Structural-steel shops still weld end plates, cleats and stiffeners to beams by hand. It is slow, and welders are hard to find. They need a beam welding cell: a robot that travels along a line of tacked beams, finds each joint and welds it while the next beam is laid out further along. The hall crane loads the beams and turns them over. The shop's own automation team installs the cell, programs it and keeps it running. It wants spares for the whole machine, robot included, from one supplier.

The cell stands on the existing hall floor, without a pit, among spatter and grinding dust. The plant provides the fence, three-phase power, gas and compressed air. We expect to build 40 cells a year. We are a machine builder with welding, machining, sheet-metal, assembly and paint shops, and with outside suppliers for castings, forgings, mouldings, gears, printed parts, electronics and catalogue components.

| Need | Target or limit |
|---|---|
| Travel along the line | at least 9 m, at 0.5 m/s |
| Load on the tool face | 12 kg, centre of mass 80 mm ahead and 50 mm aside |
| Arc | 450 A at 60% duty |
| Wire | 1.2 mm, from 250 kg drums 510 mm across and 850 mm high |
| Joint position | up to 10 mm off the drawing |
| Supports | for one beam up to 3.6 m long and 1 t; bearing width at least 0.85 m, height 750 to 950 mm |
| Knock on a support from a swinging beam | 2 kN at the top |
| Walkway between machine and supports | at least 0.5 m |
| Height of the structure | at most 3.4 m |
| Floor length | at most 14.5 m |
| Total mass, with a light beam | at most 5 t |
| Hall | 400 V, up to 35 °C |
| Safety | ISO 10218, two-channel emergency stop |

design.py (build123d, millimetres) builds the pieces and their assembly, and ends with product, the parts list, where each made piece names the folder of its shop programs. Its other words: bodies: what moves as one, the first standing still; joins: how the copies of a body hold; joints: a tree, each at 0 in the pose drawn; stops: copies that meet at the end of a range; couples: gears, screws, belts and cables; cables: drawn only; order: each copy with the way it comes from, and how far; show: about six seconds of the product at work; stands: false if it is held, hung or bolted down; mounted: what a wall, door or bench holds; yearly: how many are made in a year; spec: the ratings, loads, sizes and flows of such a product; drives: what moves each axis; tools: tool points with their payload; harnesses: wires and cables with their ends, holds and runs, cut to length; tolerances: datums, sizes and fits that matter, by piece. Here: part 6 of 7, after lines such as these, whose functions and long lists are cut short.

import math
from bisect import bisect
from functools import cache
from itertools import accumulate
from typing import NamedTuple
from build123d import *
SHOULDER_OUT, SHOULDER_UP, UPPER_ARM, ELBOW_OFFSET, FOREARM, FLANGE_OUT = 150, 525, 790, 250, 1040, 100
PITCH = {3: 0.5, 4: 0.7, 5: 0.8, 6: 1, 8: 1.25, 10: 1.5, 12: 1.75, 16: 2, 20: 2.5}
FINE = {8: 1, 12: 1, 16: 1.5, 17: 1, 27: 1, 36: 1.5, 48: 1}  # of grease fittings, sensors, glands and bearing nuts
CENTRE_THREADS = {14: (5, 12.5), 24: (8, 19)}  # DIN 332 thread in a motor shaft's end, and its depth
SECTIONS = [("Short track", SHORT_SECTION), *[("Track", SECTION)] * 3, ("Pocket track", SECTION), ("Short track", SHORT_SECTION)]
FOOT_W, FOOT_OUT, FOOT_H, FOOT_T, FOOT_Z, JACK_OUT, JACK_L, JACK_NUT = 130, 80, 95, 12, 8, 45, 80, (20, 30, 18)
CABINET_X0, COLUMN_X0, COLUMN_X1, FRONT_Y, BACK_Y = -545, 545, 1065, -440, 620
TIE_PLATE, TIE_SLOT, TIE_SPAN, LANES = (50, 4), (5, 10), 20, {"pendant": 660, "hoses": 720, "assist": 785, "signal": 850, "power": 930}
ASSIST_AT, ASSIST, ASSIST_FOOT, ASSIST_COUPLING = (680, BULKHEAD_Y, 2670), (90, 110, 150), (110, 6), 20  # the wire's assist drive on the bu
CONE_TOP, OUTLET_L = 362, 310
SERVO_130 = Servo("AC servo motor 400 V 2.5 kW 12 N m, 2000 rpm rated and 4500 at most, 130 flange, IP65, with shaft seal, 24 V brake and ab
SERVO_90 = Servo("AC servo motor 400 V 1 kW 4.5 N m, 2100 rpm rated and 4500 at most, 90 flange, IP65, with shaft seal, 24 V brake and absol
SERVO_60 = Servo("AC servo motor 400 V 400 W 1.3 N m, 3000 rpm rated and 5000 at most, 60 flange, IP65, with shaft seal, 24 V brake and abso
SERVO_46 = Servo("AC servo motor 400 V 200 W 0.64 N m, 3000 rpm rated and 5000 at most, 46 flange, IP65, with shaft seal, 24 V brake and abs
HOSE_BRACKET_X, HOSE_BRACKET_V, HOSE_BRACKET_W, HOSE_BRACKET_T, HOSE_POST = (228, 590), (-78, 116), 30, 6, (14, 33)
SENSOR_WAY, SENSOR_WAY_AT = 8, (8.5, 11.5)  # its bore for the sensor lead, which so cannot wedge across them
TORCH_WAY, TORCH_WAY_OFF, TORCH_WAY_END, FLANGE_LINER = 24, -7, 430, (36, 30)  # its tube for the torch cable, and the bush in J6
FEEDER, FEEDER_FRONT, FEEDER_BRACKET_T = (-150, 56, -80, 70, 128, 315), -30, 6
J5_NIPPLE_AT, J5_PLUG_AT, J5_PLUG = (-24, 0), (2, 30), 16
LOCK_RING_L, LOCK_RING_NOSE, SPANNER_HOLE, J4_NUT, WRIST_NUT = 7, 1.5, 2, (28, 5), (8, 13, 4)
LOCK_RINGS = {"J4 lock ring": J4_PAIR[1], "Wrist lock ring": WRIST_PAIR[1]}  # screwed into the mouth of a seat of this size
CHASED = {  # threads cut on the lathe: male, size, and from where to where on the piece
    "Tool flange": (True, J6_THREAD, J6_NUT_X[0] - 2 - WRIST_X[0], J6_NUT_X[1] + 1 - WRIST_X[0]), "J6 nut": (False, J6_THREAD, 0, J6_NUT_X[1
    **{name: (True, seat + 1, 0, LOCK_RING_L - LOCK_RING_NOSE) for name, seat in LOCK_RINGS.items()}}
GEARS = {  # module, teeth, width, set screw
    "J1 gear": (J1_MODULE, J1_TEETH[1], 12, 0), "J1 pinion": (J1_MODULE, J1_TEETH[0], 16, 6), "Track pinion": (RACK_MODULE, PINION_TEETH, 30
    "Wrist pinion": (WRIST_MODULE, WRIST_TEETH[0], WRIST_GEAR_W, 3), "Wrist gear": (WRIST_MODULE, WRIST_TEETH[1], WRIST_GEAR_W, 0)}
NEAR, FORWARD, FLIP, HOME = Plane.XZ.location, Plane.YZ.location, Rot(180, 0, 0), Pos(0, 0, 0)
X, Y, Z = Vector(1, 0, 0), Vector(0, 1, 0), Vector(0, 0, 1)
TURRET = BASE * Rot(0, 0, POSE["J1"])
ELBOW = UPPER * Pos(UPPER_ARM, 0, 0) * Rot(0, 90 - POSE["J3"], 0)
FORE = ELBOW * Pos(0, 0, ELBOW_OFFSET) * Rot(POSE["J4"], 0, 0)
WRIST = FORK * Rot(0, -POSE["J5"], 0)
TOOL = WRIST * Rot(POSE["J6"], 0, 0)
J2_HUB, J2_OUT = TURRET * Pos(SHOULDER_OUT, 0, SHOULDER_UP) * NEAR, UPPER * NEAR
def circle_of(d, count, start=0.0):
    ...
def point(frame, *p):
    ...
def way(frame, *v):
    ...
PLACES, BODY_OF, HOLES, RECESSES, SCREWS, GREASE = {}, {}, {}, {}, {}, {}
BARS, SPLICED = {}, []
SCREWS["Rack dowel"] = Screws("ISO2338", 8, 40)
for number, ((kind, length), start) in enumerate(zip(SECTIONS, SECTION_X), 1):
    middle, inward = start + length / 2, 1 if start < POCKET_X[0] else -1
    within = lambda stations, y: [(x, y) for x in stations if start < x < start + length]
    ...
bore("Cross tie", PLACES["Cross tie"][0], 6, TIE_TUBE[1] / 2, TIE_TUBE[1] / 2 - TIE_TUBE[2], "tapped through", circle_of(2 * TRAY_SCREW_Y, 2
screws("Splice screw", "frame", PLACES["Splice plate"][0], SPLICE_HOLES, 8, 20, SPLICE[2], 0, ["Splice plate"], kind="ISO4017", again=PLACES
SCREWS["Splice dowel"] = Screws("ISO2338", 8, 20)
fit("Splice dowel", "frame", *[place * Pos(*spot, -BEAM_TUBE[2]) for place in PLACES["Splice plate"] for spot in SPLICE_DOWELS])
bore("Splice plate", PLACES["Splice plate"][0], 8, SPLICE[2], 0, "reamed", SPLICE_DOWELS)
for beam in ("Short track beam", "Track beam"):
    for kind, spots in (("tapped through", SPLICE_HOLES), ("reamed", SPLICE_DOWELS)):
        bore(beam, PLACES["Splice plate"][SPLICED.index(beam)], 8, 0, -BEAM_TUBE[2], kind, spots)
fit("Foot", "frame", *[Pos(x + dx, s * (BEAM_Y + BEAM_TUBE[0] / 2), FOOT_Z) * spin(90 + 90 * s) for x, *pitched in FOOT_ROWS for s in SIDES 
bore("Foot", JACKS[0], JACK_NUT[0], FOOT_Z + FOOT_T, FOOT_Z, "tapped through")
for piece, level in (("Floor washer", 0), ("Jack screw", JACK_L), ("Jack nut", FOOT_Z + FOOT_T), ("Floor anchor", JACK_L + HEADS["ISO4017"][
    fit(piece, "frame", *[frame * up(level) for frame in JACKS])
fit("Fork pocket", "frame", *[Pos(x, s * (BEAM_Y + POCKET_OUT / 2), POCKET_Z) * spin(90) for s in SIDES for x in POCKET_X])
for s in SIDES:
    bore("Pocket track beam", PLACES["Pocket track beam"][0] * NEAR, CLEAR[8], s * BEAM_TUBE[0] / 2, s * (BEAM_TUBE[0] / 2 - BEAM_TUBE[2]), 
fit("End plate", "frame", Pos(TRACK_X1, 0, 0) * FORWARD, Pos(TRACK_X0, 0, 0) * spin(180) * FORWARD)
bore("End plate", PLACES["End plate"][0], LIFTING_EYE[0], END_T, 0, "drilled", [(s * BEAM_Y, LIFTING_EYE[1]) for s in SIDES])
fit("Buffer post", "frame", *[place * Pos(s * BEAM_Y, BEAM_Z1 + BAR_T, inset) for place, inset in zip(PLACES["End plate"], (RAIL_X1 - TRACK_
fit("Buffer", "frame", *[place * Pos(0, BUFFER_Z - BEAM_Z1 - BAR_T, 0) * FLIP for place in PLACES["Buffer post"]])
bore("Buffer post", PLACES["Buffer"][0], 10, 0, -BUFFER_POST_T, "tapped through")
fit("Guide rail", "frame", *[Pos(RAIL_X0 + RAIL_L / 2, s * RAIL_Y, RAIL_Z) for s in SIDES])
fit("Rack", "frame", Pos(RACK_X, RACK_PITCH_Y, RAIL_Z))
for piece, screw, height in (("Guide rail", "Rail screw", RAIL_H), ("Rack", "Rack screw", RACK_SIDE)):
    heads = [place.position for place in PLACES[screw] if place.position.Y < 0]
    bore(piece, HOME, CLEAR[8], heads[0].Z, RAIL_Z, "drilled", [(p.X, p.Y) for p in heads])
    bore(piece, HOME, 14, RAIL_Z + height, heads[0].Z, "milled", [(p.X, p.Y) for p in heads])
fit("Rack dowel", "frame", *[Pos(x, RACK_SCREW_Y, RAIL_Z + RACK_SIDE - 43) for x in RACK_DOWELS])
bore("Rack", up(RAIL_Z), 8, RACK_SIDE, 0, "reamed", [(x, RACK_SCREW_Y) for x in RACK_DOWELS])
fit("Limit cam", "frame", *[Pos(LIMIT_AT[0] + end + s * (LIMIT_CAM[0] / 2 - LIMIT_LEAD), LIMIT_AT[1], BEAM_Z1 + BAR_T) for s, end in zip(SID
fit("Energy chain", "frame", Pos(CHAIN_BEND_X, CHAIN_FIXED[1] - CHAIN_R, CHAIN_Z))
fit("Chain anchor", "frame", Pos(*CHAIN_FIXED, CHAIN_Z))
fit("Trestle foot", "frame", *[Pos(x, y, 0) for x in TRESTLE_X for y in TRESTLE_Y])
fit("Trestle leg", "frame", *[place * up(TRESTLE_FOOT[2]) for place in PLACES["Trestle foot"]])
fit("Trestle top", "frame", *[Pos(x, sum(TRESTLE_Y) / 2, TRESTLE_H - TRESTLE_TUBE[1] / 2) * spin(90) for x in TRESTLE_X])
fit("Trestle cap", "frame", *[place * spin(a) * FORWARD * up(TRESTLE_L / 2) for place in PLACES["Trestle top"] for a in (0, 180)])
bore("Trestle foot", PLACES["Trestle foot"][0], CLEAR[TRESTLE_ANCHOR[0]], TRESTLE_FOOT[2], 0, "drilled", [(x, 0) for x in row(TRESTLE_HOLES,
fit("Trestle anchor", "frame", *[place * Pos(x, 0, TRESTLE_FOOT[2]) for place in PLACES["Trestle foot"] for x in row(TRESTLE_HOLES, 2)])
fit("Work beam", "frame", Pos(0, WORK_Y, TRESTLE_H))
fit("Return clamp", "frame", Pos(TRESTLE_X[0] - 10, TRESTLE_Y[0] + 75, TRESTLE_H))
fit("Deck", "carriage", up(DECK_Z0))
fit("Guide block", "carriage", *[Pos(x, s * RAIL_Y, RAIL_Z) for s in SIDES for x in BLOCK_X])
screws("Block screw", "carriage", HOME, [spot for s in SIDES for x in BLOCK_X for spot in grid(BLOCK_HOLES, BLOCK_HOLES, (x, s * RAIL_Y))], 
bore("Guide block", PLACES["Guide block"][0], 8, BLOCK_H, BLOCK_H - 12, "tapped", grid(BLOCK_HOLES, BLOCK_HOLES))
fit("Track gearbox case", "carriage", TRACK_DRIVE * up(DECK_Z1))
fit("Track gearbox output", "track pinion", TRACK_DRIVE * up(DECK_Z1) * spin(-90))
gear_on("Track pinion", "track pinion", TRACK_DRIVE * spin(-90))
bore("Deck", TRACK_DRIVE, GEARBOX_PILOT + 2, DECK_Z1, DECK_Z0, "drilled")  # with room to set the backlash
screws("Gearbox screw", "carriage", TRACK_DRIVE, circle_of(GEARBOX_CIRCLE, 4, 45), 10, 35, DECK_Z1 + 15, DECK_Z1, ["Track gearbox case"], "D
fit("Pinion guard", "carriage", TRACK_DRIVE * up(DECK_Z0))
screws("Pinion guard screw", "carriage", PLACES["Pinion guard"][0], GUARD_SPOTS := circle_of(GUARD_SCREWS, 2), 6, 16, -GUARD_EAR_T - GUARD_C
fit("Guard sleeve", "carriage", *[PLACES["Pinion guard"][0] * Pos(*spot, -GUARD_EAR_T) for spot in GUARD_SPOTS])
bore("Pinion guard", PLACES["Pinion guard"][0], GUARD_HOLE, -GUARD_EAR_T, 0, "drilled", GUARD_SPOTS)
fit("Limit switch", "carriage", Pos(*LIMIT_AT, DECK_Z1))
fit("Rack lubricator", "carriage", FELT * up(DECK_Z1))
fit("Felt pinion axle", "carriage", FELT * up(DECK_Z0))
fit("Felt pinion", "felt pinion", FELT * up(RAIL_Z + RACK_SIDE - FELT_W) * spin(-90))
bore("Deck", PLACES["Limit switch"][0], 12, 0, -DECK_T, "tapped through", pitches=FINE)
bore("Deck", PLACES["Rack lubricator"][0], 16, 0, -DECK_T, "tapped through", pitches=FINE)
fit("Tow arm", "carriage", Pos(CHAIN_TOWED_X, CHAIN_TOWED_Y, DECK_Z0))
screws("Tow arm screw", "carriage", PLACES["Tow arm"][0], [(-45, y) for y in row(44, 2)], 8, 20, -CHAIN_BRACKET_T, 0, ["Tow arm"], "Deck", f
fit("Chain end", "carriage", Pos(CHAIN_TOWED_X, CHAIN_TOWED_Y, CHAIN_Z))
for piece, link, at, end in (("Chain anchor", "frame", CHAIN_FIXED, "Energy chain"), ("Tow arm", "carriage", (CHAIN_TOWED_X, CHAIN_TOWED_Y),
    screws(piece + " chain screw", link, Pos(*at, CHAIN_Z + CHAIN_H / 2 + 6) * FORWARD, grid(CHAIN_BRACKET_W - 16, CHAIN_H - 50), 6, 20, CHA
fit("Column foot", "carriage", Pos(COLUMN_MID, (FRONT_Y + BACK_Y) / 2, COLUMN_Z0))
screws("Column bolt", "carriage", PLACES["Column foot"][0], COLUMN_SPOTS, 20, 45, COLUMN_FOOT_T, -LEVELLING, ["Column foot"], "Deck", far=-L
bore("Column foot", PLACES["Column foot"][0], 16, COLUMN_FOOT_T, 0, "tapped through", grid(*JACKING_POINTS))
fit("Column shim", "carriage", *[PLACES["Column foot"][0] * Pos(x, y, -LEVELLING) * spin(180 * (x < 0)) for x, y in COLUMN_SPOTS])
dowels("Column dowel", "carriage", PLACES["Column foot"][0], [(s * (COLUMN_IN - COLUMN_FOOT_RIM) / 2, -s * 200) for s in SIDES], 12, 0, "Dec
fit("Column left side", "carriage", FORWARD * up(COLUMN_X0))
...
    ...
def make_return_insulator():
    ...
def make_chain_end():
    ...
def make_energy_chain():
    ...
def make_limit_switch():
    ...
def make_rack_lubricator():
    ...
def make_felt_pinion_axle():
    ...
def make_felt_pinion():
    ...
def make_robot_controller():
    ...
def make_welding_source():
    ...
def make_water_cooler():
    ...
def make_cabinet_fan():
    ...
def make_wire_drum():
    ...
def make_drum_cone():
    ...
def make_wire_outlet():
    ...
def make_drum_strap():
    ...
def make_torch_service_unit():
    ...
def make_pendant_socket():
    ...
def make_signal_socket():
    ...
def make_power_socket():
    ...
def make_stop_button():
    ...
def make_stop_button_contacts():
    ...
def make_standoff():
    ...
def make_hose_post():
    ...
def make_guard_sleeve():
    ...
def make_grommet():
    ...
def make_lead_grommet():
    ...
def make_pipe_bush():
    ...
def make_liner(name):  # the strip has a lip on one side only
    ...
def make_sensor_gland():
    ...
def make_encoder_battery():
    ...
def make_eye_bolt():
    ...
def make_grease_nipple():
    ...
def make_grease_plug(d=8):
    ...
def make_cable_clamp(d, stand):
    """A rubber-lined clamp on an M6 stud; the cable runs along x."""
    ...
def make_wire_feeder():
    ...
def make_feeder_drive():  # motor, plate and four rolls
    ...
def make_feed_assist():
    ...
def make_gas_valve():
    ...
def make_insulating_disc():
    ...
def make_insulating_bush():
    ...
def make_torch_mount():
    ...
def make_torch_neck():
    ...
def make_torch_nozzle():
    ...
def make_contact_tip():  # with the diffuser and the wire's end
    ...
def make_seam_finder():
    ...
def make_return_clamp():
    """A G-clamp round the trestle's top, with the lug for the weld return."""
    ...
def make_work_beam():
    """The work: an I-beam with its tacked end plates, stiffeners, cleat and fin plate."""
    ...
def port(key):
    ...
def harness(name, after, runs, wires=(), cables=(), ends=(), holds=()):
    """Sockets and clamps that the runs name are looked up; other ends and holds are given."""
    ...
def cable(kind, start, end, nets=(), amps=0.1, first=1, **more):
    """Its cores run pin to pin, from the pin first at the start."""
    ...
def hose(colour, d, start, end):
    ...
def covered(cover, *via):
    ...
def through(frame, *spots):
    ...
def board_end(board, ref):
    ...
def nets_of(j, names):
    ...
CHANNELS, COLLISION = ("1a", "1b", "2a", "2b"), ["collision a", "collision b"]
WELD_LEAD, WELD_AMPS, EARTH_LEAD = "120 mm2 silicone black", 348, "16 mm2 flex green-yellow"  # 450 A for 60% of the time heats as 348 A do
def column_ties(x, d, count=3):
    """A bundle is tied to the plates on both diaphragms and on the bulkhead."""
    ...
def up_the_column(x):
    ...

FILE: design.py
harness("Battery lead", "Connector plate screw-1", [["pack", 85, "board"]], [["BAT", "pack.1", "board.1", "0.25 mm2 flex red", 0.01], ["GND", "pack.2", "board.2", "0.25 mm2 flex black", 0.01]],
        ends={"pack": {"on": "Encoder battery-1", "by": "lead", "at": point(PLACES["Encoder battery"][0], 20, -15, 30), "out": -X}, "board": board_end("Battery board", "J1")})

FEEDS = (("blue", 10, "flow", "feeder flow"), ("red", 10, "back flow", "feeder back flow"), ("black", 6, "gas out", "feeder gas"), ("green", 6, "air out", "feeder air"))
harness("Hose pack", "Hose clamp base-1",
        [*[[key, length, "gather"] for key, length in (("electrode", 255), ("feeder control", 165), ("flow", 320), ("back flow", 340), ("gas out", 285))],
         ["seam data", 695, [460, -60, 800], [COLUMN_X0, -150, 800], "bar 1"],
         ["air out", 2400, [330, 200, 2030], [515, 490, 2160], [505, 500, 2380], *through(GROMMETS["air"][1], (0, 0, 25), (0, 0, -30)), [700, -200, 2500], "bar 3"],
         covered("ties", "gather", 1220, [200, -250, 850], [COLUMN_X0, -200, 820], *up_the_column(LANES["hoses"]), 1340, [740, -1400, 2850], [COLUMN_X0, -1690, 2840], "hood",
                 1140, [380, -1690, 2500], [370, -1680, 2340], [440, -1700, 2260], [520, -1740, 2370], [480, -1810, 2540], [340, -1860, 2570], "turret hoses",
                 985, *through(TURRET, (-170, -120, 520), (-90, -210, 670)), point(J2_OUT, -40, 145, 245), "hoses 1", 370, "hoses 2",
                 710, *through(J2_OUT, (700, 45, 250), (790, 15, 250)), *through(ELBOW, (170, -230, -5), (255, -150, 110)), "elbow hoses", 300, *through(ELBOW, (215, 95, 175)), "manifold"),
         *[["manifold", 138, key] for key in ("feeder weld", *(feed[3] for feed in FEEDS))],
         ["turret hoses", 1060, *through(TURRET, (-155, -120, 505), (-80, -210, 650)), *through(J2_OUT, (-45, 125, 245), (50, 50, 250), (100, -55, 246)), "control 1", 370, "control 2",
          680, *through(J2_OUT, (780, -50, 246)), *through(ELBOW, (170, -215, -35), (250, -130, 50)), "elbow control", 395, *through(ELBOW, (235, 90, 90), (150, 135, 125)), "feeder"],
         ["elbow control", 435, *through(ELBOW, (240, 100, 85), (150, 155, 120)), "feeder data"]],
        [["weld +", "electrode.1", "feeder weld.1", WELD_LEAD, WELD_AMPS]],
        [*(hose(*feed) for feed in FEEDS), cable("10x0.75 robot cable", "feeder control", "feeder", nets_of("feeder", ("M+", "M+", "M-", "M-", "24V", "0V", "tacho", "blast")) + COLLISION, 2.5),
         cable("Cat6 screened twisted-pair robot cable", "seam data", "feeder data", d=6)],
        holds={**column_ties(LANES["hoses"], 31), "gather": {"at": [-200, -240, 860], "along": X}, "manifold": {"at": point(ELBOW, 70, 130, 185), "along": way(ELBOW, -1, 0, 0)}})
harness("Assist lead", "Robot controller-1", [["assist out", 845, [COLUMN_X0, -140, 700], *up_the_column(LANES["assist"]), 350, [720, -870, 2625], "assist"]],
        cables=[cable("3x0.75 cable", "assist out", "assist", nets_of("assist", ("24V", "0V", "run")), 2)], holds=column_ties(LANES["assist"], 6))
harness("Blast hose", "Hose clamp base-1", [["blast", 320, *through(ELBOW, (-350, 20, 200), (-300, 20, 280)), "blast port"]], cables=[hose("green", 6, "blast", "blast port")])
harness("Valve lead", "Hose clamp base-1", [["coil", 210, *through(ELBOW, (-235, 0, 75), (-255, -30, 120)), "valve socket"]], cables=[cable("2x0.34 cable", "coil", "valve socket", ("blast +", "blast -"), 0.3)],
        ends={"coil": {"on": "Gas valve-1", "by": "lead", "at": point(PLACES["Gas valve"][0], -17, 0, 71), "out": way(ELBOW, 0, 0, -1)}})
harness("Torch cable", "Torch mount-1", [covered("braid", "torch socket", 1250, *through(FORE, (GUIDE_X, TORCH_WAY_OFF, 0), (TORCH_WAY_END, TORCH_WAY_OFF, 0), (540, -5, 20), (700, 25, 20), (860, 0, -10)), *through(WRIST, (30, 0, 0)), "torch")],
        cables=[cable("water-cooled torsion robot cable for the welding current", "torch socket", "torch", d=9) | {"amps": WELD_AMPS}, cable("2x0.14 robot cable", "torch socket", "torch", COLLISION, d=3.2),
                cable("sheathed steel spiral liner for robot torches, 1.6 bore for 1.2 welding wire", "torch socket", "torch", d=4.5),
                *[hose(colour, 6, "torch socket", "torch") for colour in ("blue", "black")]],  # water and gas
        ends={"torch": {"on": "Torch mount-1", "by": "mould", "at": point(TOOL, MOUNT_X[0] + 30, 0, 0), "out": way(TOOL, -1, 0, 0)}})
harness("Sensor", "Seam finder-1",
        [["sensor socket", 780, *through(FORE, (60, *SENSOR_WAY_AT), (250, *SENSOR_WAY_AT), (420, 30, 5), (600, 20, -15), (715, 28, -15)), "sensor lead", 125, "gland"],
         covered("conduit 8", "gland", 780, *through(FORE, (870, 125, 150), (940, 110, 280), (1030, 65, 355), (1125, 10, 330), (1178, -45, 220)), "mount"), ["mount", 73, "sensor"]],
        cables=[cable("6x0.14 screened robot cable", "sensor socket", "sensor", nets_of("sensor", ("24V", "0V", "TX+", "TX-", "RX+", "RX-")))],
        ends={"sensor socket": {**port("sensor socket"), "fitted_in_place": True}})


def conduit(*stations):
    return {"d": 8, "finish": "black plastic", "through": [[link, point(frame, *at), way(frame, *heading)] for link, frame, at, heading in stations]}


# The low-friction conduits of the welding wire: from the drum to the assist drive in the column, and on along the hoses, with their loop of 1.3 m over J1, to the feeder.
# The assist's torque motor draws the wire off the drum and pushes it into the second one with up to 60 N, so the bends have no back tension to multiply; the straps are left off
DRUM_CONDUIT = conduit(
    ("carriage", PLACES["Wire outlet"][0], (0, 0, OUTLET_L), Z), ("carriage", HOME, (-728, 0, 2348), (1, 0, 0.7)), ("carriage", HOME, (-311, 40, 2462), (1, 0.2, 0.1)),
    ("carriage", GROMMETS["wire"][1], (0, 0, 0), -Z), ("carriage", HOME, (760, 130, 2570), -Y), ("carriage", PLACES["Feed assist"][0], (0, 0, ASSIST[2] + ASSIST_COUPLING), -Z))
WIRE_CONDUIT = conduit(
    ("carriage", PLACES["Feed assist"][0], (0, 0, -ASSIST_COUPLING), -Z),
    ("carriage", HOME, (680, -1500, 2850), -Y), ("carriage", HOME, (COLUMN_X0, -1650, 2860), -X), ("carriage", HOME, (375, -1660, 2720), -Z),
    ("carriage", HOME, (345, -1655, 2380), -Z), ("carriage", HOME, (440, -1670, 2230), X), ("carriage", HOME, (550, -1720, 2380), Z), ("carriage", HOME, (420, -1790, 2610), -X),
    ("turret", TURRET, (-290, -58, 360), Z), ("turret", TURRET, (-110, -230, 690), (1, -0.5, 0.5)), ("upper arm", J2_OUT, (20, 165, 285), (1, -0.3, 0)),
    ("upper arm", J2_OUT, (HOSE_BRACKET_X[0], 15, 245), (1, -1, 0)), ("upper arm", J2_OUT, (570, -195, 240), X), ("elbow", ELBOW, (60, -280, -50), (1, 0, 0.1)),
    ("elbow", ELBOW, (290, -40, 130), Y), ("elbow", ELBOW, (60, 185, 230), -X), ("elbow", ELBOW, (-260, 110, ELBOW_OFFSET), -Y), ("elbow", ELBOW, (FEEDER[0], 0, ELBOW_OFFSET), X))


# ================================================================ Assembly
def copies(name, piece):
    return [place * piece for place in PLACES[name]]


if __name__ == "__main__":
    assembly = Compound(children=[
        *copies("Short track beam", make_short_track_beam()),  # Short track beam
        *copies("Rail screw", make_screw(*SCREWS["Rail screw"])),  # Rail screw
        *copies("Rack screw", make_screw(*SCREWS["Rack screw"])),  # Rack screw
        *copies("Cross tie", make_cross_tie()),  # Cross tie
        *copies("Foot", make_foot()),  # Foot
        *copies("Short track tray", make_short_track_tray()),  # Short track tray
        *copies("Track beam", make_track_beam()),  # Track beam
        *copies("Pocket track beam", make_pocket_track_beam()),  # Pocket track beam
        PLACES["Left rail bar"][0] * make_bar("Left rail bar"),  # Left rail bar-1
        *copies("Track rail bar", make_bar("Track rail bar")),  # Track rail bar
        PLACES["Right rail bar"][0] * make_bar("Right rail bar"),  # Right rail bar-1
        PLACES["Rack bar 1"][0] * make_bar("Rack bar 1"),  # Rack bar 1-1
        PLACES["Rack bar 2"][0] * make_bar("Rack bar 2"),  # Rack bar 2-1
        PLACES["Rack bar 3"][0] * make_bar("Rack bar 3"),  # Rack bar 3-1
        PLACES["Rack bar 4"][0] * make_bar("Rack bar 4"),  # Rack bar 4-1
        PLACES["Rack bar 5"][0] * make_bar("Rack bar 5"),  # Rack bar 5-1
        PLACES["Rack bar 6"][0] * make_bar("Rack bar 6"),  # Rack bar 6-1
        *copies("Track tray", make_track_tray()),  # Track tray
        *copies("Tray screw", make_screw(*SCREWS["Tray screw"])),  # Tray screw
        *copies("Floor washer", make_floor_washer()),  # Floor washer
        *copies("Jack screw", make_jack_screw()),  # Jack screw
        *copies("Floor anchor", make_floor_anchor()),  # Floor anchor
        *copies("Jack nut", make_nut(*JACK_NUT)),  # Jack nut
        *copies("Fork pocket", make_fork_pocket()),  # Fork pocket
        *copies("Splice plate", make_splice_plate()),  # Splice plate
        *copies("Splice screw", make_screw(*SCREWS["Splice screw"])),  # Splice screw
        *copies("Splice dowel", make_screw(*SCREWS["Splice dowel"])),  # Splice dowel
        *copies("End plate", make_end_plate()),  # End plate
        *copies("Buffer post", make_buffer_post()),  # Buffer post
        *copies("Buffer", make_buffer()),  # Buffer
        *copies("Guide rail", make_guide_rail()),  # Guide rail
        PLACES["Rack"][0] * make_rack(),  # Rack-1
        *copies("Rack dowel", make_screw(*SCREWS["Rack dowel"])),  # Rack dowel
        *copies("Limit cam", make_limit_cam()),  # Limit cam
        PLACES["Energy chain"][0] * make_energy_chain(),  # Energy chain-1
        PLACES["Chain anchor"][0] * make_chain_anchor(),  # Chain anchor-1
        *copies("Trestle foot", make_trestle_foot()),  # Trestle foot
        *copies("Trestle leg", make_trestle_leg()),  # Trestle leg
        *copies("Trestle top", make_trestle_top()),  # Trestle top
        *copies("Trestle cap", make_trestle_cap()),  # Trestle cap
        *copies("Trestle anchor", make_trestle_anchor()),  # Trestle anchor
        PLACES["Work beam"][0] * make_work_beam(),  # Work beam-1
        PLACES["Return clamp"][0] * make_return_clamp(),  # Return clamp-1
        PLACES["Deck"][0] * make_deck(),  # Deck-1
        *copies("Guide block", make_guide_block()),  # Guide block
        *copies("Block screw", make_screw(*SCREWS["Block screw"])),  # Block screw
        PLACES["Track gearbox case"][0] * make_track_gearbox_case(),  # Track gearbox case-1
        PLACES["Track gearbox output"][0] * make_track_gearbox_output(),  # Track gearbox output-1
        PLACES["Track pinion"][0] * make_track_pinion(),  # Track pinion-1
        PLACES["Track pinion set screw"][0] * make_screw(*SCREWS["Track pinion set screw"]),  # Track pinion set screw-1
        *copies("Gearbox screw", make_screw(*SCREWS["Gearbox screw"])),  # Gearbox screw
        PLACES["Pinion guard"][0] * make_pinion_guard(),  # Pinion guard-1
        *copies("Pinion guard screw", make_screw(*SCREWS["Pinion guard screw"])),  # Pinion guard screw
        *copies("Guard sleeve", make_guard_sleeve()),  # Guard sleeve
        PLACES["Limit switch"][0] * make_limit_switch(),  # Limit switch-1
        PLACES["Rack lubricator"][0] * make_rack_lubricator(),  # Rack lubricator-1
        PLACES["Felt pinion axle"][0] * make_felt_pinion_axle(),  # Felt pinion axle-1
        PLACES["Felt pinion"][0] * make_felt_pinion(),  # Felt pinion-1
        PLACES["Tow arm"][0] * make_tow_arm(),  # Tow arm-1
        *copies("Tow arm screw", make_screw(*SCREWS["Tow arm screw"])),  # Tow arm screw
        PLACES["Chain end"][0] * make_chain_end(),  # Chain end-1
        *copies("Chain anchor chain screw", make_screw(*SCREWS["Chain anchor chain screw"])),  # Chain anchor chain screw
        *copies("Tow arm chain screw", make_screw(*SCREWS["Tow arm chain screw"])),  # Tow arm chain screw
        PLACES["Column foot"][0] * make_column_foot(),  # Column foot-1
        *copies("Column bolt", make_screw(*SCREWS["Column bolt"])),  # Column bolt
        *copies("Column dowel", make_screw(*SCREWS["Column dowel"])),  # Column dowel
        PLACES["Column left side"][0] * make_column_left_side(),  # Column left side-1
        PLACES["Column right side"][0] * make_column_right_side(),  # Column right side-1
        *copies("Column hatch", make_column_hatch()),  # Column hatch
        *copies("Column hatch screw", make_screw(*SCREWS["Column hatch screw"])),  # Column hatch screw
        PLACES["Lifting lug"][0] * make_lifting_lug(),  # Lifting lug-1
        *copies("Lifting rib", make_lifting_rib()),  # Lifting rib
        *copies("Column shim", make_column_shim()),  # Column shim
        PLACES["Feed assist"][0] * make_feed_assist(),  # Feed assist-1
        *copies("Diaphragm", make_diaphragm()),  # Diaphragm
        PLACES["Bulkhead"][0] * make_bulkhead(),  # Bulkhead-1
        *copies("Tie plate", make_tie_plate()),  # Tie plate
        PLACES["Column front"][0] * make_column_front(),  # Column front-1
        PLACES["Column waist"][0] * make_column_waist(),  # Column waist-1
        PLACES["Column back"][0] * make_column_back(),  # Column back-1
        PLACES["Column belly"][0] * make_column_belly(),  # Column belly-1
        PLACES["Column nape"][0] * make_column_nape(),  # Column nape-1
        PLACES["Arm pad"][0] * make_arm_pad(),  # Arm pad-1
        PLACES["Pad flange"][0] * make_pad_flange(),  # Pad flange-1
        *copies("Pad shim", make_pad_shim()),  # Pad shim
        PLACES["Hood front"][0] * make_hood_front(),  # Hood front-1
        PLACES["Hood nose"][0] * make_hood_nose(),  # Hood nose-1
        *copies("Belly screw", make_screw(*SCREWS["Belly screw"])),  # Belly screw
        PLACES["Hood rear"][0] * make_hood_rear(),  # Hood rear-1
        PLACES["Hood crown"][0] * make_hood_crown(),  # Hood crown-1
        PLACES["Hood throat"][0] * make_hood_throat(),  # Hood throat-1
        PLACES["Hood floor"][0] * make_hood_floor(),  # Hood floor-1
        PLACES["Cabinet end"][0] * make_cabinet_end(),  # Cabinet end-1
        PLACES["Cabinet front"][0] * make_cabinet_front(),  # Cabinet front-1
        PLACES["Cabinet rear"][0] * make_cabinet_rear(),  # Cabinet rear-1
        PLACES["Cabinet roof"][0] * make_cabinet_roof(),  # Cabinet roof-1
        *copies("Roof rib", make_roof_rib()),  # Roof rib
        PLACES["Upper hatch"][0] * make_upper_hatch(),  # Upper hatch-1
        *copies("Hatch screw", make_screw(*SCREWS["Hatch screw"])),  # Hatch screw
        PLACES["Lower hatch"][0] * make_lower_hatch(),  # Lower hatch-1
        PLACES["Louvre panel"][0] * make_louvre_panel(),  # Louvre panel-1
        PLACES["Rear door"][0] * make_rear_door(),  # Rear door-1
        *copies("Door screw", make_screw(*SCREWS["Door screw"])),  # Door screw
        PLACES["Cabinet fan"][0] * make_cabinet_fan(),  # Cabinet fan-1
        *copies("Fan screw", make_screw(*SCREWS["Fan screw"])),  # Fan screw
        *copies("Cradle side", make_cradle_side()),  # Cradle side
        *copies("Cradle flange", make_cradle_flange()),  # Cradle flange
        *copies("Drum saddle", make_drum_saddle()),  # Drum saddle
        *copies("Cabinet cleat", make_cabinet_cleat()),  # Cabinet cleat
        PLACES["Drum shelf"][0] * make_drum_shelf(),  # Drum shelf-1
        PLACES["Wire drum"][0] * make_wire_drum(),  # Wire drum-1
        PLACES["Drum cone"][0] * make_drum_cone(),  # Drum cone-1
        PLACES["Wire outlet"][0] * make_wire_outlet(),  # Wire outlet-1
        PLACES["Drum strap"][0] * make_drum_strap(),  # Drum strap-1
        *copies("Strap screw", make_screw(*SCREWS["Strap screw"])),  # Strap screw
        PLACES["Service post"][0] * make_service_post(),  # Service post-1
        PLACES["Torch service unit"][0] * make_torch_service_unit(),  # Torch service unit-1
        *copies("Service unit screw", make_screw(*SCREWS["Service unit screw"])),  # Service unit screw
        PLACES["Socket plate"][0] * make_socket_plate(),  # Socket plate-1
        *copies("Socket plate screw", make_screw(*SCREWS["Socket plate screw"])),  # Socket plate screw
        PLACES["Pendant socket"][0] * make_pendant_socket(),  # Pendant socket-1
        *copies("Pendant socket screw", make_screw(*SCREWS["Pendant socket screw"])),  # Pendant socket screw
        PLACES["Stop button"][0] * make_stop_button(),  # Stop button-1
        PLACES["Stop button contacts"][0] * make_stop_button_contacts(),  # Stop button contacts-1
        PLACES["Robot controller"][0] * make_robot_controller(),  # Robot controller-1
        *copies("Unit screw", make_screw(*SCREWS["Unit screw"])),  # Unit screw
        PLACES["Welding source"][0] * make_welding_source(),  # Welding source-1
        PLACES["Water cooler"][0] * make_water_cooler(),  # Water cooler-1
        *copies("Cooler screw", make_screw(*SCREWS["Cooler screw"])),  # Cooler screw
        PLACES["Base"][0] * make_base(),  # Base-1
        PLACES["Turret"][0] * make_turret(),  # Turret-1
        PLACES["Upper arm"][0] * make_upper_arm(),  # Upper arm-1
        PLACES["Elbow housing"][0] * make_elbow_housing(),  # Elbow housing-1
        PLACES["Forearm"][0] * make_forearm(),  # Forearm-1
        PLACES["Forearm lid"][0] * make_forearm_lid(),  # Forearm lid-1
        PLACES["Wrist body"][0] * make_wrist_body(),  # Wrist body-1
        PLACES["Wrist housing"][0] * make_wrist_housing(),  # Wrist housing-1
        PLACES["Cable pipe"][0] * make_cable_pipe(),  # Cable pipe-1
        *copies("Pipe bush", make_pipe_bush()),  # Pipe bush
        PLACES["J4 spindle"][0] * make_j4_spindle(),  # J4 spindle-1
        PLACES["J4 cap"][0] * make_j4_cap(),  # J4 cap-1
        PLACES["J4 cover"][0] * make_j4_cover(),  # J4 cover-1
        PLACES["Forearm tube"][0] * make_forearm_tube(),  # Forearm tube-1
        PLACES["J5 spindle"][0] * make_j5_spindle(),  # J5 spindle-1
        PLACES["J5 retainer"][0] * make_j5_retainer(),  # J5 retainer-1
        PLACES["Tool flange"][0] * make_tool_flange(),  # Tool flange-1
        PLACES["J6 cap"][0] * make_j6_cap(),  # J6 cap-1
        *copies("Base bolt", make_screw(*SCREWS["Base bolt"])),  # Base bolt
        PLACES["Base dowel"][0] * make_screw(*SCREWS["Base dowel"]),  # Base dowel-1
        PLACES["Base diamond pin"][0] * make_diamond_pin("Base diamond pin"),  # Base diamond pin-1
        PLACES["Connector plate"][0] * make_connector_plate(),  # Connector plate-1
        PLACES["Cable bracket"][0] * make_cable_bracket(),  # Cable bracket-1
        *copies("Connector plate screw", make_screw(*SCREWS["Connector plate screw"])),  # Connector plate screw
        PLACES["Power socket"][0] * make_power_socket(),  # Power socket-1
        PLACES["Signal socket"][0] * make_signal_socket(),  # Signal socket-1
        *copies("Base socket screw", make_screw(*SCREWS["Base socket screw"])),  # Base socket screw
        PLACES["Battery box"][0] * make_battery_box(),  # Battery box-1
        *copies("Battery box screw", make_screw(*SCREWS["Battery box screw"])),  # Battery box screw
        PLACES["Encoder battery"][0] * make_encoder_battery(),  # Encoder battery-1
        *copies("Battery screw", make_screw(*SCREWS["Battery screw"])),  # Battery screw
        PLACES["Lead grommet"][0] * make_lead_grommet(),  # Lead grommet-1
        PLACES["Battery board"][0] * make_battery_board(),  # Battery board-1
        *copies("Battery board standoff", make_standoff()),  # Battery board standoff

        *copies("Battery board screw", make_screw(*SCREWS["Battery board screw"])),  # Battery board screw
        PLACES["J1 reducer case"][0] * make_reducer_case("J1"),  # J1 reducer case-1
        PLACES["J1 reducer carrier"][0] * make_reducer_carrier("J1"),  # J1 reducer carrier-1
        *copies("J1 reducer disc", make_reducer_disc("J1")),  # J1 reducer disc
        *copies("J1 reducer crank", make_reducer_crank("J1")),  # J1 reducer crank
        *copies("J1 case screw", make_screw(*SCREWS["J1 case screw"])),  # J1 case screw
        *copies("J1 output screw", make_screw(*SCREWS["J1 output screw"])),  # J1 output screw
        PLACES["J2 reducer case"][0] * make_reducer_case("J2"),  # J2 reducer case-1
        PLACES["J2 reducer carrier"][0] * make_reducer_carrier("J2"),  # J2 reducer carrier-1
        *copies("J2 reducer disc", make_reducer_disc("J2")),  # J2 reducer disc
        *copies("J2 reducer crank", make_reducer_crank("J2")),  # J2 reducer crank
        *copies("J2 case screw", make_screw(*SCREWS["J2 case screw"])),  # J2 case screw
        *copies("J2 output screw", make_screw(*SCREWS["J2 output screw"])),  # J2 output screw
        PLACES["J3 reducer case"][0] * make_reducer_case("J3"),  # J3 reducer case-1
        PLACES["J3 reducer carrier"][0] * make_reducer_carrier("J3"),  # J3 reducer carrier-1
        *copies("J3 reducer disc", make_reducer_disc("J3")),  # J3 reducer disc
        *copies("J3 reducer crank", make_reducer_crank("J3")),  # J3 reducer crank
        *copies("J3 case screw", make_screw(*SCREWS["J3 case screw"])),  # J3 case screw
        *copies("J3 output screw", make_screw(*SCREWS["J3 output screw"])),  # J3 output screw
        PLACES["J1 reducer input"][0] * make_reducer_input("J1"),  # J1 reducer input-1
        PLACES["J1 gear"][0] * make_j1_gear(),  # J1 gear-1
        *copies("J1 gear screw", make_screw(*SCREWS["J1 gear screw"])),  # J1 gear screw
        PLACES["J1 pinion"][0] * make_j1_pinion(),  # J1 pinion-1
        PLACES["J1 pinion set screw"][0] * make_screw(*SCREWS["J1 pinion set screw"]),  # J1 pinion set screw-1
        PLACES["Track motor stator"][0] * make_motor_stator(SERVO_130),  # Track motor stator-1
        PLACES["Track motor brake"][0] * make_motor_brake(SERVO_130),  # Track motor brake-1
        PLACES["Track motor encoder"][0] * make_motor_encoder(SERVO_130),  # Track motor encoder-1
        PLACES["Track motor rotor"][0] * make_motor_rotor(SERVO_130),  # Track motor rotor-1
        *copies("Track motor screw", make_screw(*SCREWS["Track motor screw"])),  # Track motor screw
        PLACES["J1 motor stator"][0] * make_motor_stator(SERVO_130),  # J1 motor stator-1
        PLACES["J1 motor brake"][0] * make_motor_brake(SERVO_130),  # J1 motor brake-1
        PLACES["J1 motor encoder"][0] * make_motor_encoder(SERVO_130),  # J1 motor encoder-1
        PLACES["J1 motor rotor"][0] * make_motor_rotor(SERVO_130),  # J1 motor rotor-1
        *copies("J1 motor screw", make_screw(*SCREWS["J1 motor screw"])),  # J1 motor screw
        PLACES["J2 motor stator"][0] * make_motor_stator(SERVO_130),  # J2 motor stator-1
        PLACES["J2 motor brake"][0] * make_motor_brake(SERVO_130),  # J2 motor brake-1
        PLACES["J2 motor encoder"][0] * make_motor_encoder(SERVO_130),  # J2 motor encoder-1
        PLACES["J2 motor rotor"][0] * make_motor_rotor(SERVO_130),  # J2 motor rotor-1
        *copies("J2 motor screw", make_screw(*SCREWS["J2 motor screw"])),  # J2 motor screw
        PLACES["J3 motor stator"][0] * make_motor_stator(SERVO_90),  # J3 motor stator-1
        PLACES["J3 motor brake"][0] * make_motor_brake(SERVO_90),  # J3 motor brake-1
        PLACES["J3 motor encoder"][0] * make_motor_encoder(SERVO_90),  # J3 motor encoder-1
        PLACES["J3 motor rotor"][0] * make_motor_rotor(SERVO_90),  # J3 motor rotor-1
        *copies("J3 motor screw", make_screw(*SCREWS["J3 motor screw"])),  # J3 motor screw
        PLACES["J4 motor stator"][0] * make_motor_stator(SERVO_60),  # J4 motor stator-1
        PLACES["J4 motor brake"][0] * make_motor_brake(SERVO_60),  # J4 motor brake-1
        PLACES["J4 motor encoder"][0] * make_motor_encoder(SERVO_60),  # J4 motor encoder-1
        PLACES["J4 motor rotor"][0] * make_motor_rotor(SERVO_60),  # J4 motor rotor-1
        *copies("J4 motor screw", make_screw(*SCREWS["J4 motor screw"])),  # J4 motor screw
        PLACES["Wrist gear case"][0] * make_wrist_gear_case(),  # Wrist gear case-1
        PLACES["J5 motor stator"][0] * make_motor_stator(SERVO_46),  # J5 motor stator-1
        PLACES["J5 motor brake"][0] * make_motor_brake(SERVO_46),  # J5 motor brake-1
        PLACES["J5 motor encoder"][0] * make_motor_encoder(SERVO_46),  # J5 motor encoder-1
        PLACES["J5 motor rotor"][0] * make_motor_rotor(SERVO_46),  # J5 motor rotor-1
        *copies("J5 motor screw", make_screw(*SCREWS["J5 motor screw"])),  # J5 motor screw
        PLACES["J6 motor stator"][0] * make_motor_stator(SERVO_46),  # J6 motor stator-1
        PLACES["J6 motor brake"][0] * make_motor_brake(SERVO_46),  # J6 motor brake-1
        PLACES["J6 motor encoder"][0] * make_motor_encoder(SERVO_46),  # J6 motor encoder-1
        PLACES["J6 motor rotor"][0] * make_motor_rotor(SERVO_46),  # J6 motor rotor-1
        *copies("J6 motor screw", make_screw(*SCREWS["J6 motor screw"])),  # J6 motor screw
        PLACES["Track gearbox input"][0] * make_track_gearbox_input(),  # Track gearbox input-1
        PLACES["J1 motor cover"][0] * make_j1_motor_cover(),  # J1 motor cover-1
        *copies("J1 motor cover screw", make_screw(*SCREWS["J1 motor cover screw"])),  # J1 motor cover screw
        PLACES["J2 motor cover"][0] * make_j2_motor_cover(),  # J2 motor cover-1
        *copies("J2 motor cover screw", make_screw(*SCREWS["J2 motor cover screw"])),  # J2 motor cover screw
        PLACES["J3 motor cover"][0] * make_j3_motor_cover(),  # J3 motor cover-1
        *copies("J3 motor cover screw", make_screw(*SCREWS["J3 motor cover screw"])),  # J3 motor cover screw
        PLACES["J4 motor cover"][0] * make_j4_motor_cover(),  # J4 motor cover-1
        *copies("J4 motor cover screw", make_screw(*SCREWS["J4 motor cover screw"])),  # J4 motor cover screw
        PLACES["J2 reducer input"][0] * make_reducer_input("J2"),  # J2 reducer input-1
        PLACES["Eye bolt"][0] * make_eye_bolt(),  # Eye bolt-1
        *copies("J1 stop pin", make_j1_stop_pin()),  # J1 stop pin
        PLACES["J1 mark plate"][0] * make_j1_mark_plate(),  # J1 mark plate-1
        *copies("Mark plate screw", make_screw(*SCREWS["Mark plate screw"])),  # Mark plate screw
        *copies("Barrel screw", make_screw(*SCREWS["Barrel screw"])),  # Barrel screw
        *copies("Grease plug", make_grease_plug()),  # Grease plug
        PLACES["Wrist grease plug"][0] * make_grease_plug(J5_PLUG),  # Wrist grease plug-1
        PLACES["Cable duct"][0] * make_cable_duct(),  # Cable duct-1
        *copies("Duct screw", make_screw(*SCREWS["Duct screw"])),  # Duct screw
        *copies("Hose post", make_hose_post()),  # Hose post
        *copies("Hose bracket", make_hose_bracket()),  # Hose bracket
        *copies("Hose bracket screw", make_screw(*SCREWS["Hose bracket screw"])),  # Hose bracket screw
        *copies("Hose clamp base", make_hose_clamp_base()),  # Hose clamp base
        *copies("Hose clamp cap", make_hose_clamp_cap()),  # Hose clamp cap
        *copies("Hose clamp screw", make_screw(*SCREWS["Hose clamp screw"])),  # Hose clamp screw
        PLACES["J3 reducer input"][0] * make_reducer_input("J3"),  # J3 reducer input-1
        PLACES["J4 hypoid pinion"][0] * make_j4_hypoid_pinion(),  # J4 hypoid pinion-1
        PLACES["J4 lock ring"][0] * make_j4_lock_ring(),  # J4 lock ring-1
        PLACES["J4 pinion nut"][0] * make_j4_pinion_nut(),  # J4 pinion nut-1
        PLACES["J4 hypoid ring"][0] * make_j4_hypoid_ring(),  # J4 hypoid ring-1
        *copies("J4 ring screw", make_screw(*SCREWS["J4 ring screw"])),  # J4 ring screw
        *copies("J4 cap screw", make_screw(*SCREWS["J4 cap screw"])),  # J4 cap screw
        PLACES["Load point screw"][0] * make_screw(*SCREWS["Load point screw"]),  # Load point screw-1
        *copies("Clip point screw", make_screw(*SCREWS["Clip point screw"])),  # Clip point screw
        PLACES["Feeder bracket"][0] * make_feeder_bracket(),  # Feeder bracket-1
        PLACES["J4 cable guide"][0] * make_j4_cable_guide(),  # J4 cable guide-1
        PLACES["Flange liner"][0] * make_flange_liner(),  # Flange liner-1
        PLACES["Wire feeder"][0] * make_wire_feeder(),  # Wire feeder-1
        PLACES["Feeder drive"][0] * make_feeder_drive(),  # Feeder drive-1
        PLACES["Gas valve"][0] * make_gas_valve(),  # Gas valve-1
        *copies("J4 cover screw", make_screw(*SCREWS["J4 cover screw"])),  # J4 cover screw
        *copies("Feeder screw", make_screw(*SCREWS["Feeder screw"])),  # Feeder screw
        *copies("Spindle screw", make_screw(*SCREWS["Spindle screw"])),  # Spindle screw
        *copies("Tube screw", make_screw(*SCREWS["Tube screw"])),  # Tube screw
        PLACES["Spindle dowel"][0] * make_screw(*SCREWS["Spindle dowel"]),  # Spindle dowel-1
        PLACES["Tube dowel"][0] * make_screw(*SCREWS["Tube dowel"]),  # Tube dowel-1
        *copies("Lid screw", make_screw(*SCREWS["Lid screw"])),  # Lid screw
        *copies("Wrist body screw", make_screw(*SCREWS["Wrist body screw"])),  # Wrist body screw
        PLACES["Wrist dowel"][0] * make_screw(*SCREWS["Wrist dowel"]),  # Wrist dowel-1
        PLACES["Wrist diamond pin"][0] * make_diamond_pin("Wrist diamond pin"),  # Wrist diamond pin-1
        *copies("Gear case screw", make_screw(*SCREWS["Gear case screw"])),  # Gear case screw
        PLACES["Gear case dowel"][0] * make_screw(*SCREWS["Gear case dowel"]),  # Gear case dowel-1

        PLACES["Gear case diamond pin"][0] * make_diamond_pin("Gear case diamond pin"),  # Gear case diamond pin-1
        PLACES["J5 hypoid pinion"][0] * make_wrist_hypoid_pinion(),  # J5 hypoid pinion-1
        *copies("Wrist gear", make_wrist_gear()),  # Wrist gear
        *copies("Wrist gear nut", make_nut(*WRIST_NUT)),  # Wrist gear nut
        *copies("Wrist lock ring", make_wrist_lock_ring()),  # Wrist lock ring
        *copies("Wrist pinion", make_wrist_pinion()),  # Wrist pinion
        *copies("Wrist pinion set screw", make_screw(*SCREWS["Wrist pinion set screw"])),  # Wrist pinion set screw
        PLACES["J6 hypoid pinion"][0] * make_wrist_hypoid_pinion(),  # J6 hypoid pinion-1
        PLACES["J5 cover"][0] * make_j5_cover(),  # J5 cover-1
        *copies("J5 cover screw", make_screw(*SCREWS["J5 cover screw"])),  # J5 cover screw
        *copies("J5 retainer screw", make_screw(*SCREWS["J5 retainer screw"])),  # J5 retainer screw
        PLACES["J5 hypoid ring"][0] * make_j5_hypoid_ring(),  # J5 hypoid ring-1
        *copies("J5 ring screw", make_screw(*SCREWS["J5 ring screw"])),  # J5 ring screw
        PLACES["J5 ring dowel"][0] * make_screw(*SCREWS["J5 ring dowel"]),  # J5 ring dowel-1
        PLACES["J5 ring diamond pin"][0] * make_diamond_pin("J5 ring diamond pin"),  # J5 ring diamond pin-1
        *copies("J5 spindle screw", make_screw(*SCREWS["J5 spindle screw"])),  # J5 spindle screw
        PLACES["J6 bevel pinion"][0] * make_j6_bevel_pinion(),  # J6 bevel pinion-1
        PLACES["J6 hypoid ring"][0] * make_j6_hypoid_ring(),  # J6 hypoid ring-1
        PLACES["J6 ring screw"][0] * make_screw(*SCREWS["J6 ring screw"]),  # J6 ring screw-1
        PLACES["J6 bevel ring"][0] * make_j6_bevel_ring(),  # J6 bevel ring-1
        PLACES["J6 key"][0] * make_j6_key(),  # J6 key-1
        PLACES["J6 nut"][0] * make_j6_nut(),  # J6 nut-1
        *copies("J6 cap screw", make_screw(*SCREWS["J6 cap screw"])),  # J6 cap screw
        *copies("Grease nipple", make_grease_nipple()),  # Grease nipple
        PLACES["Torch adapter"][0] * make_torch_adapter(),  # Torch adapter-1
        PLACES["Insulating disc"][0] * make_insulating_disc(),  # Insulating disc-1
        *copies("Insulating bush", make_insulating_bush()),  # Insulating bush
        PLACES["Torch mount"][0] * make_torch_mount(),  # Torch mount-1
        PLACES["Torch neck"][0] * make_torch_neck(),  # Torch neck-1
        PLACES["Torch nozzle"][0] * make_torch_nozzle(),  # Torch nozzle-1
        PLACES["Contact tip"][0] * make_contact_tip(),  # Contact tip-1
        PLACES["Seam finder"][0] * make_seam_finder(),  # Seam finder-1
        PLACES["Sensor bar"][0] * make_sensor_bar(),  # Sensor bar-1
        PLACES["Spatter shield"][0] * make_spatter_shield(),  # Spatter shield-1
        *copies("Flange screw", make_screw(*SCREWS["Flange screw"])),  # Flange screw
        PLACES["Flange dowel"][0] * make_screw(*SCREWS["Flange dowel"]),  # Flange dowel-1
        *copies("Torch screw", make_screw(*SCREWS["Torch screw"])),  # Torch screw
        *copies("Sensor bar screw", make_screw(*SCREWS["Sensor bar screw"])),  # Sensor bar screw
        *copies("Sensor screw", make_screw(*SCREWS["Sensor screw"])),  # Sensor screw
        PLACES["J1 gear bearing outer ring"][0] * make_bearing_ring("J1 gear bearing", outer=True),  # J1 gear bearing outer ring-1
        PLACES["J1 gear bearing inner ring"][0] * make_bearing_ring("J1 gear bearing", outer=False),  # J1 gear bearing inner ring-1
        *copies("J4 bearing outer ring", make_bearing_ring("J4 bearing", outer=True)),  # J4 bearing outer ring
        *copies("J4 bearing inner ring", make_bearing_ring("J4 bearing", outer=False)),  # J4 bearing inner ring
        PLACES["J5 bearing outer ring"][0] * make_bearing_ring("J5 bearing", outer=True),  # J5 bearing outer ring-1
        PLACES["J5 bearing inner ring"][0] * make_bearing_ring("J5 bearing", outer=False),  # J5 bearing inner ring-1
        PLACES["J6 bearing outer ring"][0] * make_bearing_ring("J6 bearing", outer=True),  # J6 bearing outer ring-1
        PLACES["J6 bearing inner ring"][0] * make_bearing_ring("J6 bearing", outer=False),  # J6 bearing inner ring-1
        *copies("Cross shaft bearing outer ring", make_bearing_ring("Cross shaft bearing", outer=True)),  # Cross shaft bearing outer ring
        *copies("Cross shaft bearing inner ring", make_bearing_ring("Cross shaft bearing", outer=False)),  # Cross shaft bearing inner ring
        PLACES["Bevel pinion bearing outer ring"][0] * make_bearing_ring("Bevel pinion bearing", outer=True),  # Bevel pinion bearing outer ring-1
        PLACES["Bevel pinion bearing inner ring"][0] * make_bearing_ring("Bevel pinion bearing", outer=False),  # Bevel pinion bearing inner ring-1
        *copies("J4 pinion bearing outer ring", make_bearing_ring("J4 pinion bearing", outer=True)),  # J4 pinion bearing outer ring
        *copies("J4 pinion bearing inner ring", make_bearing_ring("J4 pinion bearing", outer=False)),  # J4 pinion bearing inner ring
        *copies("J5 rear bearing outer ring", make_bearing_ring("J5 rear bearing", outer=True)),  # J5 rear bearing outer ring
        *copies("J5 rear bearing inner ring", make_bearing_ring("J5 rear bearing", outer=False)),  # J5 rear bearing inner ring
        *copies("J6 rear bearing outer ring", make_bearing_ring("J6 rear bearing", outer=True)),  # J6 rear bearing outer ring
        *copies("J6 rear bearing inner ring", make_bearing_ring("J6 rear bearing", outer=False)),  # J6 rear bearing inner ring
        PLACES["J4 needle bearing"][0] * make_needle_bearing("J4 needle bearing"),  # J4 needle bearing-1
        PLACES["J5 needle bearing"][0] * make_needle_bearing("J5 needle bearing"),  # J5 needle bearing-1
        PLACES["J6 needle bearing"][0] * make_needle_bearing("J6 needle bearing"),  # J6 needle bearing-1
        PLACES["Cover needle bearing"][0] * make_needle_bearing("Cover needle bearing"),  # Cover needle bearing-1
        PLACES["J4 pinion shim"][0] * make_shim("J4 pinion shim"),  # J4 pinion shim-1
        PLACES["J4 ring shim"][0] * make_shim("J4 ring shim"),  # J4 ring shim-1
        PLACES["J5 pinion shim"][0] * make_shim("J5 pinion shim"),  # J5 pinion shim-1
        PLACES["J5 ring shim"][0] * make_shim("J5 ring shim"),  # J5 ring shim-1
        PLACES["J6 pinion shim"][0] * make_shim("J6 pinion shim"),  # J6 pinion shim-1
        PLACES["J6 ring shim"][0] * make_shim("J6 ring shim"),  # J6 ring shim-1
        PLACES["Bevel pinion shim"][0] * make_shim("Bevel pinion shim"),  # Bevel pinion shim-1
        PLACES["Bevel ring shim"][0] * make_shim("Bevel ring shim"),  # Bevel ring shim-1
        PLACES["Cross shaft spacer"][0] * make_shim("Cross shaft spacer"),  # Cross shaft spacer-1
        PLACES["J1 seal"][0] * make_seal("J1 seal"),  # J1 seal-1
        PLACES["J4 front seal"][0] * make_seal("J4 front seal"),  # J4 front seal-1
        PLACES["J4 rear seal"][0] * make_seal("J4 rear seal"),  # J4 rear seal-1
        PLACES["J5 seal"][0] * make_seal("J5 seal"),  # J5 seal-1
        PLACES["J6 front seal"][0] * make_seal("J6 front seal"),  # J6 front seal-1
        PLACES["J6 rear seal"][0] * make_seal("J6 rear seal"),  # J6 rear seal-1
        PLACES["Dress plate"][0] * make_dress_plate(),  # Dress plate-1
        *copies("Dress plate screw", make_screw(*SCREWS["Dress plate screw"])),  # Dress plate screw
        *copies("Cable clamp 44 x 70", make_cable_clamp(*CLAMPS["Cable clamp 44 x 70"])),  # Cable clamp 44 x 70
        PLACES["Cable clamp 44 x 148"][0] * make_cable_clamp(*CLAMPS["Cable clamp 44 x 148"]),  # Cable clamp 44 x 148-1
        PLACES["Cable clamp 18 x 40"][0] * make_cable_clamp(*CLAMPS["Cable clamp 18 x 40"]),  # Cable clamp 18 x 40-1
        PLACES["Cable clamp 18 x 28"][0] * make_cable_clamp(*CLAMPS["Cable clamp 18 x 28"]),  # Cable clamp 18 x 28-1
        PLACES["Cable clamp 31 x 28"][0] * make_cable_clamp(*CLAMPS["Cable clamp 31 x 28"]),  # Cable clamp 31 x 28-1
        PLACES["Cable clamp 8 x 28"][0] * make_cable_clamp(*CLAMPS["Cable clamp 8 x 28"]),  # Cable clamp 8 x 28-1
        PLACES["Cable clamp 31 x 40"][0] * make_cable_clamp(*CLAMPS["Cable clamp 31 x 40"]),  # Cable clamp 31 x 40-1
        PLACES["Cable clamp 31 x 120"][0] * make_cable_clamp(*CLAMPS["Cable clamp 31 x 120"]),  # Cable clamp 31 x 120-1
        PLACES["Cable clamp 23 x 40"][0] * make_cable_clamp(*CLAMPS["Cable clamp 23 x 40"]),  # Cable clamp 23 x 40-1
        PLACES["Cable clamp 28 x 40"][0] * make_cable_clamp(*CLAMPS["Cable clamp 28 x 40"]),  # Cable clamp 28 x 40-1
        PLACES["Cable clamp 15 x 40"][0] * make_cable_clamp(*CLAMPS["Cable clamp 15 x 40"]),  # Cable clamp 15 x 40-1
        *copies("Cable clamp 15 x 18", make_cable_clamp(*CLAMPS["Cable clamp 15 x 18"])),  # Cable clamp 15 x 18
        PLACES["Cable clamp 12 x 18"][0] * make_cable_clamp(*CLAMPS["Cable clamp 12 x 18"]),  # Cable clamp 12 x 18-1
        PLACES["Cable clamp 18 x 55"][0] * make_cable_clamp(*CLAMPS["Cable clamp 18 x 55"]),  # Cable clamp 18 x 55-1
        PLACES["Cable clamp 10 x 120"][0] * make_cable_clamp(*CLAMPS["Cable clamp 10 x 120"]),  # Cable clamp 10 x 120-1
        PLACES["Cable clamp 10 x 28"][0] * make_cable_clamp(*CLAMPS["Cable clamp 10 x 28"]),  # Cable clamp 10 x 28-1
        PLACES["Cable clamp 5 x 28"][0] * make_cable_clamp(*CLAMPS["Cable clamp 5 x 28"]),  # Cable clamp 5 x 28-1
        PLACES["Sensor gland"][0] * make_sensor_gland(),  # Sensor gland-1
        *copies("Grommet", make_grommet()),  # Grommet
        PLACES["Inlet grommet"][0] * make_liner("Inlet grommet"),  # Inlet grommet-1
        PLACES["Deck grommet"][0] * make_liner("Deck grommet"),  # Deck grommet-1
        PLACES["Door grommet"][0] * make_liner("Door grommet"),  # Door grommet-1
        PLACES["Port grommet"][0] * make_liner("Port grommet"),  # Port grommet-1
        *copies("Earth bolt", make_screw(*SCREWS["Earth bolt"])),  # Earth bolt
        *copies("Return insulator", make_return_insulator()),  # Return insulator
        *copies("Return bar", make_return_bar()),  # Return bar
        *copies("Return bolt", make_screw(*SCREWS["Return bolt"])),  # Return bolt
        *copies("Feed assist screw", make_screw(*SCREWS["Feed assist screw"])),  # Feed assist screw
        *copies("Pad screw", make_screw(*SCREWS["Pad screw"])),  # Pad screw
        *copies("Cabinet screw", make_screw(*SCREWS["Cabinet screw"])),  # Cabinet screw
        *copies("Cable bracket screw", make_screw(*SCREWS["Cable bracket screw"])),  # Cable bracket screw
        *copies("Cable guide screw", make_screw(*SCREWS["Cable guide screw"])),  # Cable guide screw
        PLACES["J2 input screw"][0] * make_screw(*SCREWS["J2 input screw"]),  # J2 input screw-1
        PLACES["J3 input screw"][0] * make_screw(*SCREWS["J3 input screw"]),  # J3 input screw-1
    ])


# ================================================================ Product
def each(*names):
    """The copies of these pieces; a copy or a group stands for itself."""
    return [copy for name in names for copy in ([f"{name}-{k + 1}" for k in range(len(PLACES[name]))] if name in PLACES else [name])]


def place_of(copy):
    name, _, number = copy.rpartition("-")
    return PLACES[name][int(number) - 1]

def threads_of(name):
    chased = thread(*CHASED[name], pitches=FINE) if name in CHASED else []
    return chased + [{"male": False, "d": h.d, "pitch": h.pitch, "from": h.at, "to": h.at - h.out * h.depth} for h in HOLES.get(name, []) if h.kind.startswith("tapped")]


def thread(male, d, start, end, at=(0, 0), pitches=PITCH):
    return [{"male": male, "d": d, "pitch": pitches[d], "from": [*at, start], "to": [*at, end]}]


def made(material, finish, *names):
    return {name: {"folder": name.lower().replace(" ", "_"), "material": material, "finish": finish, **({"threads": threads_of(name)} if threads_of(name) else {})} for name in names}


def bought(name, what, material, finish, grams, threads=(), **more):
    threads = threads_of(name) + list(threads)
    return {name: {"bought": what, "material": material, "finish": finish, "grams": round(grams, 1), **({"threads": threads} if threads else {}), **more}}


DARK, YELLOW, BLACK = "#1c2b33 paint", "#e3cb0c paint", "#26262a paint"
PIECES = {
    **made("mild steel S235", DARK, *[kind + " beam" for kind, _ in SECTIONS], *BARS, "Short track tray", "Track tray", "Cross tie", "Fork pocket", "Foot",
           "Splice plate", "End plate", "Buffer post", "Limit cam", "Chain anchor", "Tow arm", "Deck", "Column foot", "Column left side", "Column right side", "Diaphragm",
           "Bulkhead", "Tie plate", "Lifting lug", "Column front", "Column waist", "Column back", "Column belly", "Column nape", "Arm pad", "Hood front", "Hood nose", "Hood rear", "Hood crown", "Hood throat", "Cabinet end",
           "Cabinet front", "Cabinet rear", "Cabinet roof", "Cradle side", "Drum shelf", "Service post"),
    **made("steel DC01", DARK, *HATCHES, "Column hatch", "Socket plate"),
    **made("mild steel S235", BLACK, "Trestle foot", "Trestle leg", "Trestle top", "Trestle cap", "Hose bracket", "Feeder bracket"),
    **made("ductile iron", "#3a3d42 paint", "Base"),
    **made("mild steel S235", "#3a3d42 paint", "Connector plate"),
    **made("ductile iron", YELLOW, "Turret", "Upper arm"),
    **made("aluminium A356", YELLOW, "Elbow housing", "Forearm", "Wrist body", "Wrist housing"),
    **made("aluminium 6061-T6", YELLOW, "Forearm tube", "J4 cap", "J4 cover", "J5 cover", "Dress plate"),
    **made("steel DC01", YELLOW, "Cable duct"),
    **made("PA12", YELLOW, "Forearm lid", "J1 motor cover", "J2 motor cover", "J3 motor cover", "J4 motor cover"),
    **made("PA12", "#3a3d42 plastic", "Battery box", "Pinion guard"),
    **made("aluminium 6061-T6", "aluminium", "Wrist gear case", "Torch adapter", "Hose clamp base", "Hose clamp cap"),
    **made("aluminium 6061-T6", "#1d1d20 anodised", "Sensor bar"),
    **made("steel C45", "blackened steel", "Cable pipe", "J5 retainer", "J6 cap", "J6 nut", *LOCK_RINGS),
    **made("alloy steel 42CrMo4", YELLOW, "J4 spindle"),
    **made("alloy steel 42CrMo4", "blackened steel", "J5 spindle", "Tool flange"),
    **made("case-hardening steel 16MnCr5", "steel", *GEARS),
    **made("copper", "copper", "Spatter shield"),
    **made("copper", "tin", "Return bar"),
    **made("FR4", "green plastic", "Battery board"),
    **made("mild steel S235", DARK, "Lifting rib", "Pad flange", "Cabinet cleat", "Cradle flange", "Drum saddle"),
    **made("mild steel S235", BLACK, "Cable bracket"),
    **made("structural steel S355", "blackened steel", "J1 stop pin"),
    **made("PA12", "black plastic", "J4 cable guide"),
    **made("steel DC01", YELLOW, "J1 mark plate"),
    **made("mild steel S235", DARK, "Roof rib", "Hood floor"),
    **{name: {"bought": f"{s.kind} {'' if s.kind == 'ISO2338' else 'M'}{s.d}x{s.length}", "finish": "blackened steel" if s.kind in ("ISO4762", "ISO4026") else "zinc steel"} for name, s in SCREWS.items()},
    "Jack nut": {"bought": "ISO4032 M20", "finish": "zinc steel"},
    "Wrist gear nut": {"bought": "ISO4035 M8x1", "finish": "blackened steel"},
}
for j, (servo, *_) in MOTORS.items():
    tapped = {"brake": [t for spot in circle_of(servo.side - 14, 2, 90) for t in thread(False, 4, -servo.ends[1], 8 - servo.ends[1], spot)]}
    if servo.shaft in CENTRE_THREADS:
        d, deep = CENTRE_THREADS[servo.shaft]
        tapped["rotor"] = thread(False, d, servo.shaft_l, servo.shaft_l - deep)
    for part, material, finish, share in (("stator", "steel", "black paint", 0.57), ("rotor", "steel", "steel", 0.24), ("brake", "steel", "black paint", 0.16), ("encoder", "PBT-GF30", "red plastic", 0.03)):
        PIECES |= bought(f"{j} motor {part}", servo.name, material, finish, share * servo.grams, tapped.get(part, ()))
for j, (reducer, *_) in REDUCERS.items():
    for part, share in (("case", 0.39), ("carrier", 0.41), ("disc", 0.065), ("crank", 0.014 if j == "J1" else 0.02), ("input", 0.035 if j == "J1" else 0.012)):
        PIECES |= bought(f"{j} reducer {part}", reducer.name, "alloy steel", "blackened steel" if part == "case" else "ground steel", share * reducer.grams)
